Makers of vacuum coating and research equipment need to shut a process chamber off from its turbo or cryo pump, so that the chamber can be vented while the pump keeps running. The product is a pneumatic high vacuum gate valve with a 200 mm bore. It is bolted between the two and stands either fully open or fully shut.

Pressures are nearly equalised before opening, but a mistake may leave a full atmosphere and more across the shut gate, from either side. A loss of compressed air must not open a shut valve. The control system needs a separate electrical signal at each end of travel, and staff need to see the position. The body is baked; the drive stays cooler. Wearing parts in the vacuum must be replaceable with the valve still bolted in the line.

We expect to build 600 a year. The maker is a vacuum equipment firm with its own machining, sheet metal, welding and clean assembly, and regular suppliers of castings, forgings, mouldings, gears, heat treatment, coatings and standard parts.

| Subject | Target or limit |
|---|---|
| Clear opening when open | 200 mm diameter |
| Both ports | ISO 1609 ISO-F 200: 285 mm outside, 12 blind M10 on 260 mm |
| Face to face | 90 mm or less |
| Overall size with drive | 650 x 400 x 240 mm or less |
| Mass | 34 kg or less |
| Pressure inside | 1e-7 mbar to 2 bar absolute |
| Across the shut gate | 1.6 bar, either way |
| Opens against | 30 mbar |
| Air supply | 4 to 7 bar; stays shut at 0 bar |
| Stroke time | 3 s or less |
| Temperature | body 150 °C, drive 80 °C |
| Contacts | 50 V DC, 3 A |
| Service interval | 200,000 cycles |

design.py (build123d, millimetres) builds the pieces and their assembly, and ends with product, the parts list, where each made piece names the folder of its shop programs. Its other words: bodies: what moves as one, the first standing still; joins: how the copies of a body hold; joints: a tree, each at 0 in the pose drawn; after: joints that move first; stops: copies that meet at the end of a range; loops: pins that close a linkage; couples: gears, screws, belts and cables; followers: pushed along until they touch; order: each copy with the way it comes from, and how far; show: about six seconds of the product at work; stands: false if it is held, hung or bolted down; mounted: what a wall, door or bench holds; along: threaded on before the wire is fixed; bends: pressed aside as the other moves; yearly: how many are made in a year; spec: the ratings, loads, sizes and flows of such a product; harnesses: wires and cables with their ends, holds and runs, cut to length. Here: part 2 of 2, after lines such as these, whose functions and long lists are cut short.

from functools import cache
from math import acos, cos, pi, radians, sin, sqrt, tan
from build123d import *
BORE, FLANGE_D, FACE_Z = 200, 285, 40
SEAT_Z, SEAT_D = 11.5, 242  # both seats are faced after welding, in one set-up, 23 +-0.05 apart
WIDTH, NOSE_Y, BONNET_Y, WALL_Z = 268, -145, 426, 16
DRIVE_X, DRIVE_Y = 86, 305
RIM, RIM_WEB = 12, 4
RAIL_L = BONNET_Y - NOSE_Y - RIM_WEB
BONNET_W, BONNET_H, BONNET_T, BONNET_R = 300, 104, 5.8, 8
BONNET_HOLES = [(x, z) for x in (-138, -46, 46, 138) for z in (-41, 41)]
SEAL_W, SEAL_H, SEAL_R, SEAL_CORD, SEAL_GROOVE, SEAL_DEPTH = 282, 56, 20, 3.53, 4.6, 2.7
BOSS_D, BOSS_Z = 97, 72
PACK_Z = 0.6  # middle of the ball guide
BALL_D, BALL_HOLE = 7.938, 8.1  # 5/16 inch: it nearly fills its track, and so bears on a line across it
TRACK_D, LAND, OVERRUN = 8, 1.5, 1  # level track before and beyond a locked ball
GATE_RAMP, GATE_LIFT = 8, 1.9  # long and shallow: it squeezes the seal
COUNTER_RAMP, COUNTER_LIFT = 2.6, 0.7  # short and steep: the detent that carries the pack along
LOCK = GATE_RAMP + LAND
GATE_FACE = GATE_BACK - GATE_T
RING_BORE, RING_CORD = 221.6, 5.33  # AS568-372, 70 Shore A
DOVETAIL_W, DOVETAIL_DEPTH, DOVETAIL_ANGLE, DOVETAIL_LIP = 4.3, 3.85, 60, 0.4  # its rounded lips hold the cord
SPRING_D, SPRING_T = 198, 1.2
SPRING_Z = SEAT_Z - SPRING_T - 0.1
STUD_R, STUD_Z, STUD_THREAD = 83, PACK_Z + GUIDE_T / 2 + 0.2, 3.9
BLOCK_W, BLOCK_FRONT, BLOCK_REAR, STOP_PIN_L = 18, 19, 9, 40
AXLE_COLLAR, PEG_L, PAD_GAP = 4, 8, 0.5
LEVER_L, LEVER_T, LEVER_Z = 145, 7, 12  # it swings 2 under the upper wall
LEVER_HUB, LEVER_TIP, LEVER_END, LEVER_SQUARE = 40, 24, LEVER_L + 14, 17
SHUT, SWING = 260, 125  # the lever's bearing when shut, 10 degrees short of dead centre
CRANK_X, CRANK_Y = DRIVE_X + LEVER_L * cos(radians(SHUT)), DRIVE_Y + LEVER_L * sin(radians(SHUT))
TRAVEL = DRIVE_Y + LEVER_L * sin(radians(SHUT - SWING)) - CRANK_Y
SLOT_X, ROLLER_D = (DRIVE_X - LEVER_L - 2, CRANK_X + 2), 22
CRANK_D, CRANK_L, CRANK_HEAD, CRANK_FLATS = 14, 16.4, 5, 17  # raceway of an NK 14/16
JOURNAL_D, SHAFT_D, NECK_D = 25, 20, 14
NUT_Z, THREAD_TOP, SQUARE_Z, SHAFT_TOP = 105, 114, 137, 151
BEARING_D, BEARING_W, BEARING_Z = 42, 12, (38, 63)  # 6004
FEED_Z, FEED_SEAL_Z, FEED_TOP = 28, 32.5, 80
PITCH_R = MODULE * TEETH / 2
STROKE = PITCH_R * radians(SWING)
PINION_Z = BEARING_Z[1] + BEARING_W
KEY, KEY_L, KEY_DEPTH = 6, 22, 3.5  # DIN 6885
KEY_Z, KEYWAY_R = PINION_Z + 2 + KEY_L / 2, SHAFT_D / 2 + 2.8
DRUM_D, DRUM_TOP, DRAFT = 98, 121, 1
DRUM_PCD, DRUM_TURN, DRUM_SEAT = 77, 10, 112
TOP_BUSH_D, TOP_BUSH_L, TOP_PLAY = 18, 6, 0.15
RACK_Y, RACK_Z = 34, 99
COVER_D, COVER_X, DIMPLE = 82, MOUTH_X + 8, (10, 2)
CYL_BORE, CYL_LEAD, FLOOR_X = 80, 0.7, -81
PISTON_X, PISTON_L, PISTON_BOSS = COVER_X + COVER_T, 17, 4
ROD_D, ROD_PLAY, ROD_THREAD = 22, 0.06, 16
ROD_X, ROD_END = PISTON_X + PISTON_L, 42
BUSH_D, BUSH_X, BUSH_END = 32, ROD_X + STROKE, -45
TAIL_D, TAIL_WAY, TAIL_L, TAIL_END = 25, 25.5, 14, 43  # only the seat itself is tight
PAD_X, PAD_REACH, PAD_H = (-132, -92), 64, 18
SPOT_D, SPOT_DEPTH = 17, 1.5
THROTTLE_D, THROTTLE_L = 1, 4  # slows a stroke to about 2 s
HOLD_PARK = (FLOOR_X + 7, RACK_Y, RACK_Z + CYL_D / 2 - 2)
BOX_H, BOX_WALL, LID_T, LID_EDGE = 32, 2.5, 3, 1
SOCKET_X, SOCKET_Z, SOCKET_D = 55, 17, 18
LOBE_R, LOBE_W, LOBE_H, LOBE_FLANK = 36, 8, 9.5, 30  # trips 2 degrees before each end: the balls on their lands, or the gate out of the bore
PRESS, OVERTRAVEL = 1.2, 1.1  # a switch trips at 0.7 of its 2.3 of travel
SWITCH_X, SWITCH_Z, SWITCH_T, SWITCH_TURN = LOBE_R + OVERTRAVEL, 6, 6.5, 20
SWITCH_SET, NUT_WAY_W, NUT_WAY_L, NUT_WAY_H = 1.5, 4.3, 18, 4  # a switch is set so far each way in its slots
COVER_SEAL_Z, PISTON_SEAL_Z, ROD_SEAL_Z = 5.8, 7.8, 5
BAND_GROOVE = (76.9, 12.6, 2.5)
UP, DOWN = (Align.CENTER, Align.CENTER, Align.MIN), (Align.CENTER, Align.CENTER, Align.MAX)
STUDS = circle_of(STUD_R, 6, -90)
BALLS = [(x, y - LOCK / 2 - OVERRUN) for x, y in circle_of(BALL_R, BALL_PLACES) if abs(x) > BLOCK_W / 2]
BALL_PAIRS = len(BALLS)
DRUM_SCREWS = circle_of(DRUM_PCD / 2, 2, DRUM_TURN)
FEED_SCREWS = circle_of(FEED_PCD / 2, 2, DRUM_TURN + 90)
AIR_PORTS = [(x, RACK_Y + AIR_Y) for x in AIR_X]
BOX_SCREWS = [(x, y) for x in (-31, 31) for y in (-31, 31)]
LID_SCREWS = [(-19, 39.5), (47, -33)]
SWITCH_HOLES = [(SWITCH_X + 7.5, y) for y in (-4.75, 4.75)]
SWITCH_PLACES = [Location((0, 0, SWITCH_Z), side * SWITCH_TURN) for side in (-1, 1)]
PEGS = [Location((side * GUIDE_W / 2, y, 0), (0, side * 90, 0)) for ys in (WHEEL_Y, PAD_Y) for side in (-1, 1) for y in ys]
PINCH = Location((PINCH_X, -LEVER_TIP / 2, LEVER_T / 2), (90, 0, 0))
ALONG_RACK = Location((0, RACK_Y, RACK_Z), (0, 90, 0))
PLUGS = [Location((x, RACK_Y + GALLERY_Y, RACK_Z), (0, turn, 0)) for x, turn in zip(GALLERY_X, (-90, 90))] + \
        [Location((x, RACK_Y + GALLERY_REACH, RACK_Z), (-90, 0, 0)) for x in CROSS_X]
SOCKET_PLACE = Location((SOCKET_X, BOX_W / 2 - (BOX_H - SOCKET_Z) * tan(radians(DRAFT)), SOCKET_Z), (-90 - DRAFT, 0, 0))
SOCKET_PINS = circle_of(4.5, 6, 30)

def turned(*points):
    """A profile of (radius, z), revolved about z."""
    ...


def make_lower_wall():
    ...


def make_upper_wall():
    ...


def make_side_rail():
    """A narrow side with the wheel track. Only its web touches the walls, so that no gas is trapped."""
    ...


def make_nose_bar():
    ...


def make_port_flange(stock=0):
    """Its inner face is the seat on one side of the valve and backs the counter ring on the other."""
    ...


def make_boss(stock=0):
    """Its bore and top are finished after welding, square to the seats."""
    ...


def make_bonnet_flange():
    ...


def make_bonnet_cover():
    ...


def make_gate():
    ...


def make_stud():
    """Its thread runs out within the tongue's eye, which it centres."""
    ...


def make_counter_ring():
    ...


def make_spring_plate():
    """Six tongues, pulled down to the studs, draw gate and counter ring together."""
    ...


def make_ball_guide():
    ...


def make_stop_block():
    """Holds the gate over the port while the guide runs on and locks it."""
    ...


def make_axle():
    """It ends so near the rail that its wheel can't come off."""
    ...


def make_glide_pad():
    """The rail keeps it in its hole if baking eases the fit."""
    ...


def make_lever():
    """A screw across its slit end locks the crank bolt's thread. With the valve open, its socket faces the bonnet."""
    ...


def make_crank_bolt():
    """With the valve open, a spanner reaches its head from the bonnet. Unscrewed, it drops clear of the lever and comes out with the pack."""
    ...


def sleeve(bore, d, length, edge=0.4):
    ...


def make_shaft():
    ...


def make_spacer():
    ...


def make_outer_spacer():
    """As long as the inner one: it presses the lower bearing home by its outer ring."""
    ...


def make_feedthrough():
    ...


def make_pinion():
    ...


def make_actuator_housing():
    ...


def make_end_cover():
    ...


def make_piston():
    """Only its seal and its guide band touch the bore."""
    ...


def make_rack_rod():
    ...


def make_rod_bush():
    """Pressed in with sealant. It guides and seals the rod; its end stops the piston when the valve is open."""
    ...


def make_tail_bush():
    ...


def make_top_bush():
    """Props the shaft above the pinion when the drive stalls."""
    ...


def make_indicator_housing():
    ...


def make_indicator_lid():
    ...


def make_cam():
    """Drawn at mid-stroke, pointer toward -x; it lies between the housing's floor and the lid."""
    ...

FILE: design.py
# ---- Bought parts

def o_ring(bore, cord):  # as sold, not as squeezed
    with BuildPart() as ring:
        Torus((bore + cord) / 2, cord / 2)
    return ring.part


def make_bonnet_seal():
    with BuildPart() as seal:
        with BuildSketch(mode=Mode.PRIVATE) as path:
            RectangleRounded(SEAL_W, SEAL_H, SEAL_R)
            offset(amount=(SEAL_CORD - SEAL_GROOVE) / 2 - 0.05)  # it hugs the groove's inner flank
        with BuildSketch(path.wire() ^ 0):
            Circle(SEAL_CORD / 2)
        sweep(path=path.wire())
    return seal.part


def ring(bore, d, length):
    return turned((bore / 2, 0), (d / 2, 0), (d / 2, length), (bore / 2, length))


def split_ring(bore, d, thick):  # a spring pin, a guide band, or a circlip without its lugs
    with BuildPart() as clip:
        add(ring(bore, d, thick))
        Box(d, d / 8, 3 * thick, align=(Align.MIN, Align.CENTER, Align.CENTER), mode=Mode.SUBTRACT)
    return clip.part


def nut(d, flats, height):
    with BuildPart(mode=Mode.PRIVATE) as part:
        with BuildSketch():
            RegularPolygon(flats / 2, 6, major_radius=False)
        extrude(amount=height)
        edge = min(flats / 16, height / 4)
        add(turned((d / 2, 0), (flats / 2 - 0.1, 0), (0.6 * flats, edge), (0.6 * flats, height - edge), (flats / 2 - 0.1, height), (d / 2, height)), mode=Mode.INTERSECT)
    return part.part


def screw(d, length, head=None, key=0):
    """A shank from z = 0 down, a head, and a hexagon socket of the key's size."""
    with BuildPart() as part:
        add(turned((0, 0), (d / 2, 0), (d / 2, d / 10 - length), (0.4 * d, -length), (0, -length)))
        if head:
            add(head)
        if key:
            with BuildSketch(Plane.XY.offset(part.part.bounding_box().max.Z)):
                RegularPolygon(key / 2, 6, major_radius=False)
            extrude(amount=-0.65 * key, mode=Mode.SUBTRACT)
    return part.part


def countersunk(d):
    return turned((0, 0), (1.12 * d, 0), (0, -1.12 * d))


def make_ball():
    with BuildPart() as ball:
        Sphere(BALL_D / 2)
    return ball.part


def make_key():
    with BuildPart(mode=Mode.PRIVATE) as key:
        with BuildSketch(Plane.YZ):
            SlotOverall(KEY_L, KEY, rotation=90)
        extrude(amount=KEY)
    return key.part


def make_switch_nut():
    with BuildPart() as square:
        Box(4, 4, 1.2, align=DOWN)
        Hole(1)
    return square.part


def make_air_fitting():
    with BuildPart() as fitting:
        add(turned((2, -6), (4.865, -6), (4.865, 0), (6, 0), (6, 23), (4.2, 23), (4.2, 25), (5.8, 25), (5.8, 27), (3, 27), (3, 9), (2, 9)))
        add(nut(4, 13, 6))
    return fitting.part


def make_switch():
    with BuildPart() as switch:
        with Locations((SWITCH_X + 5, 0)):
            Box(10, 20, SWITCH_T, align=UP)
        with Locations((SWITCH_X + 11.5, 0, SWITCH_T / 2)), GridLocations(0, 8, 1, 3):
            Box(3, 0.5, 2.5)
        with Locations(SWITCH_HOLES):
            Hole(1.2)
        with Locations(Location((SWITCH_X, 0, SWITCH_T / 2), (0, -90, 0))):
            Hole(1.55, 5)
    return switch.part


def make_plunger():
    with BuildPart() as plunger:
        Cylinder(1.5, 5, align=UP)
        fillet(plunger.edges().sort_by(Axis.Z)[0], 1.4)
    return plunger.part


def make_connector():
    with BuildPart() as socket:
        add(turned((0, -9), (SOCKET_D / 2, -9), (SOCKET_D / 2, 0), (13, 0), (13, 3), (11, 3), (11, 14), (8.5, 14), (8.5, 4), (0, 4)))
        with Locations((0, 0), *SOCKET_PINS):
            Cylinder(0.75, 24)
    return socket.part


BODY = Pos(0, 0, BONNET_H / 2)
DRIVE = BODY * Pos(DRIVE_X, DRIVE_Y)
SHAFT = DRIVE * Rot(0, 0, SHUT)
RACK = DRIVE * ALONG_RACK
BOX = DRIVE * Pos(0, 0, DRUM_TOP)
PACK = BODY * Pos(0, 0, PACK_Z)
BONNET = BODY * Location((0, BONNET_Y + 2 * BONNET_T, 0), (90, 0, 0))
AXLES, PADS = ([PACK * place for place in places] for places in (PEGS[:4], PEGS[4:]))

if __name__ == "__main__":
    flange, rail, stud, ball, axle, pad, switch, plunger = (make_port_flange(), make_side_rail(), make_stud(), make_ball(), make_axle(), make_glide_pad(),
                                                            make_switch(), make_plunger())
    assembly = Compound(children=[
        BODY * Location((0, 0, -WALL_Z), (0, 180, 0)) * make_lower_wall(),  # Lower wall-1
        BODY * Pos(0, 0, WALL_Z) * make_upper_wall(),  # Upper wall-1
        *[BODY * Rot(0, turn, 0) * flange for turn in (180, 0)],  # Port flange
        *[BODY * Pos(0, BONNET_Y - RAIL_L / 2) * Rot(0, 0, turn) * Pos(-WIDTH / 2, 0) * rail for turn in (0, 180)],  # Side rail
        BODY * Pos(0, NOSE_Y) * make_nose_bar(),  # Nose bar-1
        DRIVE * make_boss(),  # Boss-1
        BONNET * Pos(0, 0, BONNET_T) * make_bonnet_flange(),  # Bonnet flange-1
        BONNET * make_bonnet_cover(),  # Bonnet cover-1
        BONNET * Pos(0, 0, BONNET_T - SEAL_DEPTH / 2) * make_bonnet_seal(),  # Bonnet seal-1
        *[BONNET * Pos(at) * Rot(180, 0, 0) * screw(8, 25, nut(0, 13, 5.3)) for at in BONNET_HOLES],  # Bonnet bolt
        *[BONNET * Pos(*at, 2 * BONNET_T) * nut(8, 13, 6.8) for at in BONNET_HOLES],  # Bonnet nut
        BODY * make_gate(),  # Gate-1
        BODY * Pos(0, 0, (GATE_FACE + DOVETAIL_DEPTH - SEAT_Z) / 2) * o_ring(RING_BORE, RING_CORD),  # Gate seal-1
        *[BODY * Pos(at) * stud for at in STUDS],  # Stud
        *[BODY * Pos(*at, STUD_Z + SPRING_T) * nut(5, 8, 2.5) for at in STUDS],  # Stud nut
        *[PACK * Pos(*at, side * BALL_D / 2) * ball for side in (-1, 1) for at in BALLS],  # Ball
        PACK * make_ball_guide(),  # Ball guide-1
        BODY * make_counter_ring(),  # Counter ring-1
        BODY * Pos(0, 0, SPRING_Z) * make_spring_plate(),  # Spring plate-1
        PACK * Pos(0, -STUD_R) * make_stop_block(),  # Stop block-1
        PACK * Location((0, NOSE_Y + RIM, 0), (-90, 0, 0)) * sleeve(0, 5, STOP_PIN_L),  # Stop pin-1
        *[place * axle for place in AXLES],  # Axle
        *[place * Pos(0, 0, AXLE_COLLAR) * ring(5, 7.6, 4) for place in AXLES],  # Wheel inner ring
        *[place * Pos(0, 0, AXLE_COLLAR) * sleeve(7.7, 13, 4, 0.3) for place in AXLES],  # Wheel outer ring
        *[place * pad for place in PADS],  # Glide pad
        SHAFT * Pos(0, 0, LEVER_Z) * make_lever(),  # Lever-1
        SHAFT * Pos(LEVER_L, 0, LEVER_Z) * make_crank_bolt(),  # Crank bolt-1
        SHAFT * Pos(LEVER_L, 0, LEVER_Z - CRANK_L + 0.2) * sleeve(CRANK_D, ROLLER_D, CRANK_L - 0.4),  # Crank roller-1
        SHAFT * Pos(0, 0, LEVER_Z) * PINCH * screw(4, 20, ring(0, 7, 4), 3),  # Crank screw-1
        SHAFT * Location((0, LEVER_HUB / 2, LEVER_Z + LEVER_T / 2), (90, 0, 0)) * split_ring(1.8, 3.04, LEVER_HUB),  # Lever pin-1
        SHAFT * make_shaft(),  # Shaft-1
        SHAFT * Pos(SHAFT_D / 2 - KEY_DEPTH, 0, KEY_Z) * make_key(),  # Key-1
        SHAFT * make_pinion(),  # Pinion-1
        SHAFT * Pos(0, 0, NUT_Z) * nut(16, 24, 8),  # Pinion nut-1
        SHAFT * Pos(0, 0, BEARING_Z[0] + BEARING_W) * make_spacer(),  # Spacer-1
        DRIVE * Pos(0, 0, BEARING_Z[0] + BEARING_W) * make_outer_spacer(),  # Outer spacer-1
        *[DRIVE * Pos(0, 0, z) * ring(SHAFT_D, 27, BEARING_W) for z in BEARING_Z],  # Bearing inner ring
        *[DRIVE * Pos(0, 0, z) * sleeve(27.1, BEARING_D, BEARING_W, 0.3) for z in BEARING_Z],  # Bearing outer ring
        DRIVE * Pos(0, 0, PINION_Z) * split_ring(36.5, 44.5, 1.75),  # Bearing clip-1
        DRIVE * make_feedthrough(),  # Feedthrough-1
        DRIVE * Pos(0, 0, FEED_SEAL_Z) * o_ring(24.5, 3),  # Shaft seal-1
        DRIVE * Pos(0, 0, FEED_SEAL_Z) * o_ring(45, 3),  # Feedthrough seal-1
        *[DRIVE * Pos(*at, FEED_TOP) * screw(5, 16, ring(0, 8.5, 5), 4) for at in FEED_SCREWS],  # Feedthrough screw
        DRIVE * make_actuator_housing(),  # Actuator housing-1
        DRIVE * Pos(0, 0, DRUM_TOP - TOP_BUSH_L) * make_top_bush(),  # Top bush-1
        *[DRIVE * Pos(*at, DRUM_SEAT) * screw(8, 50, ring(0, 13, 8), 6) for at in DRUM_SCREWS],  # Actuator screw
        RACK * make_rack_rod(),  # Rack rod-1
        RACK * Pos(0, 0, PISTON_X) * make_piston(),  # Piston-1
        RACK * Pos(0, 0, PISTON_X + PISTON_SEAL_Z) * o_ring(74.5, 3),  # Piston seal-1
        RACK * Pos(0, 0, PISTON_X + BAND_GROOVE[1] - 1.2) * split_ring(BAND_GROOVE[0], CYL_BORE - 0.1, 2.4),  # Guide band-1
        RACK * Pos(0, 0, BUSH_X) * make_rod_bush(),  # Rod bush-1
        RACK * Pos(0, 0, BUSH_X + ROD_SEAL_Z) * o_ring(21.5, 3),  # Rod seal-1
        RACK * Pos(0, 0, TAIL_END - TAIL_L) * make_tail_bush(),  # Tail bush-1
        RACK * Pos(0, 0, COVER_X) * make_end_cover(),  # End cover-1
        RACK * Pos(0, 0, COVER_X + COVER_SEAL_Z) * o_ring(74.5, 3),  # Cover seal-1
        RACK * Pos(0, 0, COVER_X - 2.5) * split_ring(75, 85.5, 2.5),  # Cover clip-1
        *[DRIVE * place * Pos(0, 0, -0.2) * screw(5, 5, key=2.5) for place in PLUGS],  # Plug
        *[DRIVE * Pos(*at, RACK_Z + PAD_H / 2 - SPOT_DEPTH) * make_air_fitting() for at in AIR_PORTS],  # Air fitting
        DRIVE * Pos(*HOLD_PARK) * screw(6, 20, ring(0, 10, 6), 5),  # Locking screw-1
        BOX * make_indicator_housing(),  # Indicator housing-1
        BOX * Pos(0, 0, BOX_H) * make_indicator_lid(),  # Indicator lid-1
        BOX * Rot(0, 0, SWING / 2) * make_cam(),  # Cam-1
        *[BOX * place * switch for place in SWITCH_PLACES],  # Switch
        *[BOX * place * Location((x, 0, SWITCH_T / 2), (0, 90, 0)) * plunger for place, x in zip(SWITCH_PLACES, (LOBE_R, LOBE_R - PRESS))],  # Plunger
        *[BOX * place * Pos(*at, SWITCH_T) * screw(2, 12, ring(0, 3.8, 2), 1.5) for place in SWITCH_PLACES for at in SWITCH_HOLES],  # Switch screw
        *[BOX * place * Pos(*at, NUT_WAY_H - SWITCH_Z) * make_switch_nut() for place in SWITCH_PLACES for at in SWITCH_HOLES],  # Switch nut
        BOX * SOCKET_PLACE * make_connector(),  # Connector-1
        BOX * SOCKET_PLACE * Pos(0, 0, -BOX_WALL - 3) * nut(SOCKET_D, 22, 3),  # Connector nut-1
        *[BOX * Pos(*at, BOX_H + LID_T) * screw(3, 40, countersunk(3), 2) for at in BOX_SCREWS],  # Indicator screw
        *[BOX * Pos(*at, BOX_H + LID_T - 1.5) * screw(2.9, 9.5, sleeve(0, 5.5, 2.4), 2) for at in LID_SCREWS],  # Lid screw
    ])


def copies(name, last, first=1):
    return [f"{name}-{k}" for k in range(first, last + 1)]


def point(place, *at):
    return list((place * Pos(*at)).position)


def way(place, *to):
    return list((place * Pos(*to)).position - place.position)


def made(name, material="stainless steel 304", finish="stainless steel", **more):
    return {name: {"folder": name.lower().replace(" ", "_"), "material": material, "finish": finish, **more}}


def bought(what, finish="stainless steel", material="stainless steel 304", **more):
    return {"bought": what, "finish": finish, "material": material, **more}


def thread(male, d, pitch, z0, z1):
    return [{"male": male, "d": d, "pitch": pitch, "from": [0, 0, z0], "to": [0, 0, z1]}]


def put(what, side=(0, 0, 1), travel=60):
    return {"put": [what] if isinstance(what, str) else what, "from": side, "travel": travel}


def group(name, first, *steps):
    return {"group": name, "steps": [{"put": [first]}, *steps]}


def joint(name, kind, on, at, axis, **more):
    return {"name": name, "type": kind, "on": on, "moves": name, "at": at, "axis": axis, **more}


def switch_end(k):
    place = BOX * SWITCH_PLACES[k - 1] * Pos(SWITCH_X + 12, 0, SWITCH_T / 2 + 1.25)
    return {"on": f"Switch-{k}", "by": "solder", "at": point(place, 0, -4), "out": [0, 0, 1], "pins": {"COM": point(place, 0, -8), "NO": point(place, 0, 0)}}


BELOW, LEFT, RIGHT, FRONT, BACK = (0, 0, -1), (-1, 0, 0), (1, 0, 0), (0, -1, 0), (0, 1, 0)
OPEN = {"piston": STROKE, "shaft": SWING, "guide": TRAVEL, "lock": LOCK, "gate": GATE_LIFT, "counter": GATE_LIFT + COUNTER_LIFT}
SOCKET = BOX * SOCKET_PLACE
FKM, NBR, HARD = ("black rubber", "rubber FKM"), ("black rubber", "rubber NBR"), ("stainless steel", "stainless steel 440C")
CLIP = ("blackened steel", "spring steel")
WHEEL = "ball bearing 695, stainless, open, cleaned and filled with PFPE vacuum grease"
SWITCH = "subminiature microswitch with long overtravel, 250 V 5 A"

product = {
    "name": "Pneumatic high vacuum gate valve DN 200 ISO-F",
    "yearly": 600,
    "pieces": {
        **made("Lower wall"), **made("Upper wall"), **made("Port flange"), **made("Side rail"), **made("Nose bar"), **made("Boss"),
        **made("Bonnet flange"), **made("Bonnet cover"), **made("Gate"), **made("Stud"), **made("Ball guide", "aluminium 6061-T6", "aluminium"), **made("Counter ring"),
        **made("Spring plate", "stainless spring steel 301", flexible=True), **made("Stop block", "bronze CuSn12", "bronze"), **made("Axle"), **made("Glide pad", "PEEK", "#b9a88a plastic"),
        **made("Lever"), **made("Crank bolt", "stainless steel 440C"), **made("Spacer"), **made("Outer spacer"), **made("Feedthrough"),
        **made("Shaft", "stainless steel 17-4PH"),  # from bar that is sold aged, H1150
        **made("Pinion", "alloy steel 42CrMo4", "steel"),
        **made("Rack rod", "alloy steel 42CrMo4", "steel", threads=thread(True, 12, 1.75, ROD_X - ROD_THREAD, ROD_X - 3)),
        **made("Piston", "aluminium 6061-T6", "aluminium", threads=thread(False, 12, 1.75, 0, PISTON_L)),
        **made("Actuator housing", "aluminium A356", "aluminium"),
        **made("End cover", "aluminium 6061-T6", "aluminium"),
        **made("Rod bush", "bronze CuSn12", "bronze"), **made("Tail bush", "bronze CuSn12", "bronze"), **made("Top bush", "bronze CuSn12", "bronze"),
        **made("Indicator housing", "PC-ABS V0", "black plastic"), **made("Indicator lid", "PC-ABS V0", "black plastic"), **made("Cam", "PC-ABS V0", "black plastic"),
        "Bonnet seal": bought("O-ring FKM 200 x 3.53", *FKM), "Gate seal": bought("ORING 221.6x5.33", *FKM),
        "Shaft seal": bought("ORING 24.5x3", *FKM), "Feedthrough seal": bought("ORING 45x3", *FKM),
        "Piston seal": bought("ORING 74.5x3", *NBR), "Rod seal": bought("ORING 21.5x3", *NBR), "Cover seal": bought("ORING 74.5x3", *NBR),
        "Bonnet bolt": bought("ISO4017 M8x25"), "Bonnet nut": bought("ISO4032 M8"),
        "Stud nut": bought("all-metal self-locking thin nut M5, 8 x 2.5", threads=thread(False, 5, 0.8, 0, 2.5)),
        # PFPE vacuum grease lies on balls, stop block and pin, studs, crank and shaft seal
        "Ball": bought("BALL 7.938", "black plastic", "ceramic silicon nitride"), "Stop pin": bought("hardened stainless dowel pin ISO 8734 5x40", *HARD),
        "Crank roller": bought("needle roller bearing NK 14/16, stainless, with PFPE vacuum grease", *HARD),
        "Guide band": bought("piston guide strip PTFE 2.5 x 1.5", "grey plastic", "PTFE", flexible=True),
        "Lever pin": bought("slotted spring pin ISO 8752 3x40", material="stainless spring steel 301"),
        "Wheel inner ring": bought(WHEEL, *HARD), "Wheel outer ring": bought(WHEEL, *HARD),
        "Bearing inner ring": bought("BEARING 6004", *HARD), "Bearing outer ring": bought("BEARING 6004", *HARD),
        "Crank screw": bought("ISO4762 M4x20"), "Feedthrough screw": bought("ISO4762 M5x16"), "Actuator screw": bought("ISO4762 M8x50"),
        "Key": bought("parallel key DIN 6885 A 6x6x22", "steel", "steel C45"),
        "Pinion nut": bought("ISO4035 M16x1.5"), "Bearing clip": bought("circlip DIN 472 42x1.75", *CLIP, flexible=True),
        "Cover clip": bought("circlip DIN 472 82x2.5", *CLIP, flexible=True), "Plug": bought("ISO4026 M5x5"), "Locking screw": bought("ISO4762 M6x20"),
        "Air fitting": bought("push-in air fitting G1/8 for 6 mm tube", "nickel", "brass C360", threads=thread(True, 9.73, 0.907, 0, -6)),
        "Switch": bought(SWITCH, "black plastic", "PBT-GF30 V0"), "Plunger": bought(SWITCH, "red plastic", "PBT-GF30 V0"),
        "Connector": bought("round panel connector, 6 pins and earth, 250 V 5 A", "black plastic", "PBT-GF30 V0", threads=thread(True, SOCKET_D, 1, 0, -9)),
        "Connector nut": bought("panel nut M18x1", "nickel", "brass C360", threads=thread(False, SOCKET_D, 1, 0, 3)),
        "Switch screw": bought("ISO4762 M2x12"), "Switch nut": bought("square nut DIN 562 M2", threads=thread(False, 2, 0.4, 0, -1.2)),
        "Lid screw": bought("TAPPING 2.9x9.5"), "Indicator screw": bought("ISO10642 M3x40"),
    },
    "bodies": {
        "body": ["Lower wall-1"],
        "piston": ["Piston-1", "Piston seal-1", "Guide band-1", "Rack rod-1"],
        "shaft": ["Shaft-1", "Key-1", "Pinion-1", "Pinion nut-1", "Spacer-1", *copies("Bearing inner ring", 2), "Lever-1", "Lever pin-1", "Crank bolt-1", "Crank screw-1", "Cam-1"],
        "roller": ["Crank roller-1"],
        # the balls lie loose in the guide and roll on each other
        "guide": ["Ball guide-1", *copies("Ball", 2 * BALL_PAIRS), *copies("Axle", 4), *copies("Wheel inner ring", 4), *copies("Glide pad", 4)],
        **{f"wheel {k}": [f"Wheel outer ring-{k}"] for k in range(1, 5)},
        "lock": ["Stop block-1", "Stop pin-1"],
        "gate": ["Gate-1", "Gate seal-1", *copies("Stud", 6), *copies("Stud nut", 6)],
        "counter": ["Counter ring-1", "Spring plate-1"],  # the tongues' eyes go with the studs
        "shut switch": ["Plunger-1"],
        "open switch": ["Plunger-2"],
    },
    "joins": [
        # TIG, continuous; seats, boss and bonnet face are then machined from the wheel tracks
        *[[wall, rim, "weld"] for wall in ("Lower wall-1", "Upper wall-1") for rim in ("Side rail-1", "Side rail-2", "Nose bar-1", "Bonnet flange-1")],
        *[[rail, end, "weld"] for rail in copies("Side rail", 2) for end in ("Nose bar-1", "Bonnet flange-1")],
        ["Port flange-1", "Lower wall-1", "weld"], ["Port flange-2", "Upper wall-1", "weld"], ["Boss-1", "Upper wall-1", "weld"],
        *[[stud, "Gate-1", "weld"] for stud in copies("Stud", 6)],  # by laser, in two arcs: the gaps between them vent the seat
        *[[peg, "Ball guide-1", "press"] for peg in copies("Axle", 4) + copies("Glide pad", 4)],
        *[[f"Wheel inner ring-{k}", f"Axle-{k}", "press"] for k in range(1, 5)],  # a push fit, kept on by the rail
        *[[outer, "Feedthrough-1", "press"] for outer in copies("Bearing outer ring", 2)],
        ["Stop pin-1", "Stop block-1", "press"], ["Lever pin-1", "Lever-1", "press"], ["Lever pin-1", "Shaft-1", "press"], ["Crank bolt-1", "Lever-1", "clamp"],
        *[[bush, "Actuator housing-1", "press"] for bush in ("Rod bush-1", "Tail bush-1", "Top bush-1")],
        # anaerobic sealant locks and seals these threads, all on the air side
        ["Piston-1", "Rack rod-1", "glue"], ["Pinion nut-1", "Shaft-1", "glue"],
        *[[bolt, "Boss-1", "glue"] for bolt in copies("Actuator screw", 2) + copies("Feedthrough screw", 2)],
        *[[plug, "Actuator housing-1", "glue"] for plug in copies("Plug", 4) + copies("Air fitting", 2)],
    ],
    "joints": [
        joint("piston", "slide", "body", point(RACK, 0, 0, BUSH_END), RIGHT, range=[0, STROKE]),
        joint("shaft", "hinge", "body", point(DRIVE, 0, 0, BOSS_Z), BELOW, range=[0, SWING]),
        joint("roller", "hinge", "shaft", point(PACK, CRANK_X, CRANK_Y), (0, 0, 1)),
        joint("guide", "slide", "body", point(PACK, 0, 0), BACK, range=[0, TRAVEL]),
        *[joint(f"wheel {k}", "hinge", "guide", point(place, 0, 0, AXLE_COLLAR + 2), RIGHT) for k, place in enumerate(AXLES, 1)],
        joint("lock", "slide", "guide", point(PACK, 0, -STUD_R), FRONT, range=[-OVERRUN, LOCK]),
        joint("gate", "slide", "lock", point(PACK, 0, -STUD_R), (0, 0, 1), range=[0, GATE_LIFT]),
        joint("counter", "slide", "gate", point(PACK, 0, -STUD_R), BELOW, range=[0, GATE_LIFT + COUNTER_LIFT]),
        *[joint(name, "slide", "body", point(BOX * place, SWITCH_X, 0, SWITCH_T / 2), way(place, 1, 0), range=span)
          for name, place, span in zip(("shut switch", "open switch"), SWITCH_PLACES, ([-PRESS, 0], [0, PRESS]))],
    ],
    "stops": [
        {"joint": "piston", "at": 0, "between": ["Piston-1", "End cover-1"]}, {"joint": "piston", "at": STROKE, "between": ["Piston-1", "Rod bush-1"]},
        {"joint": "lock", "at": -OVERRUN, "between": ["Stop block-1", "Ball guide-1"]}, {"joint": "lock", "at": LOCK, "between": ["Stop block-1", "Ball guide-1"]},
    ],
    "couples": [{"follows": "shaft", "drive": "piston", "ratio": SWING / STROKE, "between": ["Pinion-1", "Rack rod-1"]}],
    "loops": [{"between": ["guide", "roller"], "type": "slot", "at": point(PACK, CRANK_X, CRANK_Y), "axis": [0, 0, 1], "along": RIGHT}],
    "followers": [
        {"joint": "lock", "between": ["Stop pin-1", "Nose bar-1"], "toward": 1},
        {"joint": "gate", "between": ["Gate-1", "Ball-1"], "toward": 1},
        {"joint": "counter", "between": ["Counter ring-1", f"Ball-{BALL_PAIRS + 1}"], "toward": 1},
        {"joint": "shut switch", "between": ["Plunger-1", "Cam-1"], "toward": -1},
        {"joint": "open switch", "between": ["Plunger-2", "Cam-1"], "toward": -1},
    ],
    "bends": [["Spring plate-1", stud] for stud in copies("Stud", 6)],
    "harnesses": [{
        "name": "Position signals", "after": "Connector nut-1",
        "ends": {"plug": {"on": "Connector-1", "by": "solder", "at": point(SOCKET, 0, 0, -12), "out": way(SOCKET, 0, 0, -1),
                          "pins": {str(k): point(SOCKET, *at, -12) for k, at in enumerate(SOCKET_PINS, 1)}},
                 "shut": switch_end(1), "open": switch_end(2)},
        "holds": {"fork": {"at": point(BOX, 60, 18, 22), "along": FRONT}},
        "runs": [["plug", 26, "fork"], ["fork", 57, point(BOX, 52, -12, 25), "shut"], ["fork", 42, point(BOX, 53, 2, 25), "open"]],
        "wires": [["OPEN_COM", "plug.1", "open.COM", "AWG22 PTFE white", 3], ["OPEN", "plug.2", "open.NO", "AWG22 PTFE brown", 3],
                  ["SHUT", "plug.5", "shut.NO", "AWG22 PTFE grey", 3], ["SHUT_COM", "plug.6", "shut.COM", "AWG22 PTFE red", 3]],
    }],
    "order": [
        {"put": ["Port flange-1"]}, put("Lower wall-1"), put(copies("Side rail", 2)), put("Nose bar-1"),
        group("upper half", "Upper wall-1", put("Port flange-2"), put("Boss-1")), put("@upper half"), put("Bonnet flange-1", BACK),
        group("carriage", "Ball guide-1", put(["Axle-1", "Axle-2", "Glide pad-1", "Glide pad-2"], LEFT), put(["Axle-3", "Axle-4", "Glide pad-3", "Glide pad-4"], RIGHT),
              *[put([f"Wheel inner ring-{k}", f"Wheel outer ring-{k}"], LEFT if k < 3 else RIGHT) for k in range(1, 5)], put("Stop block-1"), put("Stop pin-1", FRONT)),
        group("crank", "Crank bolt-1", put("Crank roller-1"), put("Lever-1"), put("Crank screw-1", way(SHAFT, 0, -1))),
        group("pack", "Gate-1", put(copies("Stud", 6)), put(copies("Ball", BALL_PAIRS)), put("@carriage"), put(copies("Ball", 2 * BALL_PAIRS, BALL_PAIRS + 1)),
              put("Counter ring-1"), put("Spring plate-1"), put(copies("Stud nut", 6)), put("Gate seal-1", BELOW), put("@crank")),
        put("@pack", BACK, 600),
        group("spindle", "Shaft-1", put(["Bearing inner ring-1", "Bearing outer ring-1"], travel=110), put("Spacer-1", travel=110),
              put("Outer spacer-1", travel=110), put(["Bearing inner ring-2", "Bearing outer ring-2"], travel=110), put("Key-1", way(SHAFT, 1, 0))),
        group("feedthrough", "Feedthrough-1", put("Shaft seal-1", BELOW), put("Feedthrough seal-1", BELOW), put("@spindle", travel=80), put("Bearing clip-1", travel=90)),
        put("@feedthrough", travel=80), put(copies("Feedthrough screw", 2), travel=90), put("Pinion-1", travel=90), put("Pinion nut-1"),
        {"put": ["Lever pin-1"], "path": [way(SHAFT, 0, -45), [0, 160, 0]]},  # driven at mid-stroke, when its hole faces the bonnet
        group("bonnet", "Bonnet cover-1", put("Bonnet seal-1", FRONT)), put("@bonnet", BACK), put(copies("Bonnet bolt", 8), BACK), put(copies("Bonnet nut", 8), FRONT, 20),
        group("gland", "Rod bush-1", put("Rod seal-1", LEFT)),
        group("piston", "Piston-1", put("Piston seal-1", LEFT), put("Guide band-1", RIGHT)),
        group("actuator", "Actuator housing-1", put("Top bush-1"), put("Tail bush-1", LEFT, 230), put("Rack rod-1", LEFT, 230), put("@gland", LEFT, 140),
              put("@piston", LEFT), group("cover", "End cover-1", put("Cover seal-1", RIGHT)), put("@cover", LEFT), put("Cover clip-1", LEFT),
              put("Plug-1", LEFT), put("Plug-2", RIGHT), put(["Plug-3", "Plug-4"], BACK), put(copies("Air fitting", 2)), put("Locking screw-1")),
        put("@actuator", travel=90), put(copies("Actuator screw", 2), travel=80),  # gate locked, piston on its cover: this times the rack
        group("indicator", "Indicator housing-1", put("Cam-1"), put(["Switch-1", "Plunger-1"]), put(["Switch-2", "Plunger-2"]), put(copies("Switch screw", 4)),
              put(copies("Switch nut", 4), BELOW), put("Connector-1", way(SOCKET, 0, 0, 1)), {"put": ["Connector nut-1"], "path": [way(SOCKET, 0, 0, -12), [0, 0, 40]]}),
        put("@indicator"),  # each switch is now set on the valve, at its end of travel
        put("Indicator lid-1"), put(copies("Lid screw", 2)), put(copies("Indicator screw", 4)),
    ],
    "show": [{"move": {"piston": STROKE}, "seconds": 2.3}, {"move": {"piston": 0}, "seconds": 2.3}],
    "stands": False, "mounted": copies("Port flange", 2),
    "spec": {
        "mates": [["Port flange-1", "ISO-F200 flange", point(BODY, 0, 0, -FACE_Z), BELOW], ["Port flange-2", "ISO-F200 flange", point(BODY, 0, 0, FACE_Z), [0, 0, 1]]],
        "vacuum": ["Lower wall-1", "Upper wall-1", *copies("Port flange", 2), *copies("Side rail", 2), "Nose bar-1", "Boss-1", "Bonnet flange-1", "Bonnet cover-1", "Gate-1"],
        "mbar": 1e-7, "bake_c": 150, "grams": 33300, "volts": 50,  # actuator and indicator stay under 80 C; at 50 V the earth pin is unused
        "work": [{"drive": "piston", "by": "fluid", "out": "guide", "travel": 245, "rated": round(0.4 * pi / 4 * (CYL_BORE ** 2 - ROD_D ** 2))}],
        "loads": [{"in": "Actuator housing-1", "bar": 7}, {"in": "Lower wall-1", "bar": 1},
                  {"joint": "shaft", "newton_metres": round(0.7 * pi / 4 * CYL_BORE ** 2 * PITCH_R / 1000)}],
        "flows": [{"of": "vacuum", "bar": 1.6, "in": point(BODY, 0, 0, FACE_Z - 8), "out": point(BODY, 0, 0, 8 - FACE_Z),
                   "open": OPEN, "shut": dict.fromkeys(OPEN, 0), "bore": BORE},
                  *[{"of": "air", "bar": 7, "in": point(DRIVE, *port, RACK_Z + PAD_H / 2 + 20), "out": point(DRIVE, x, RACK_Y + 30, RACK_Z), "bore": THROTTLE_D}
                    for port, x in zip(AIR_PORTS, (PISTON_X + PISTON_BOSS / 2, FLOOR_X - 3))]],
    },
}
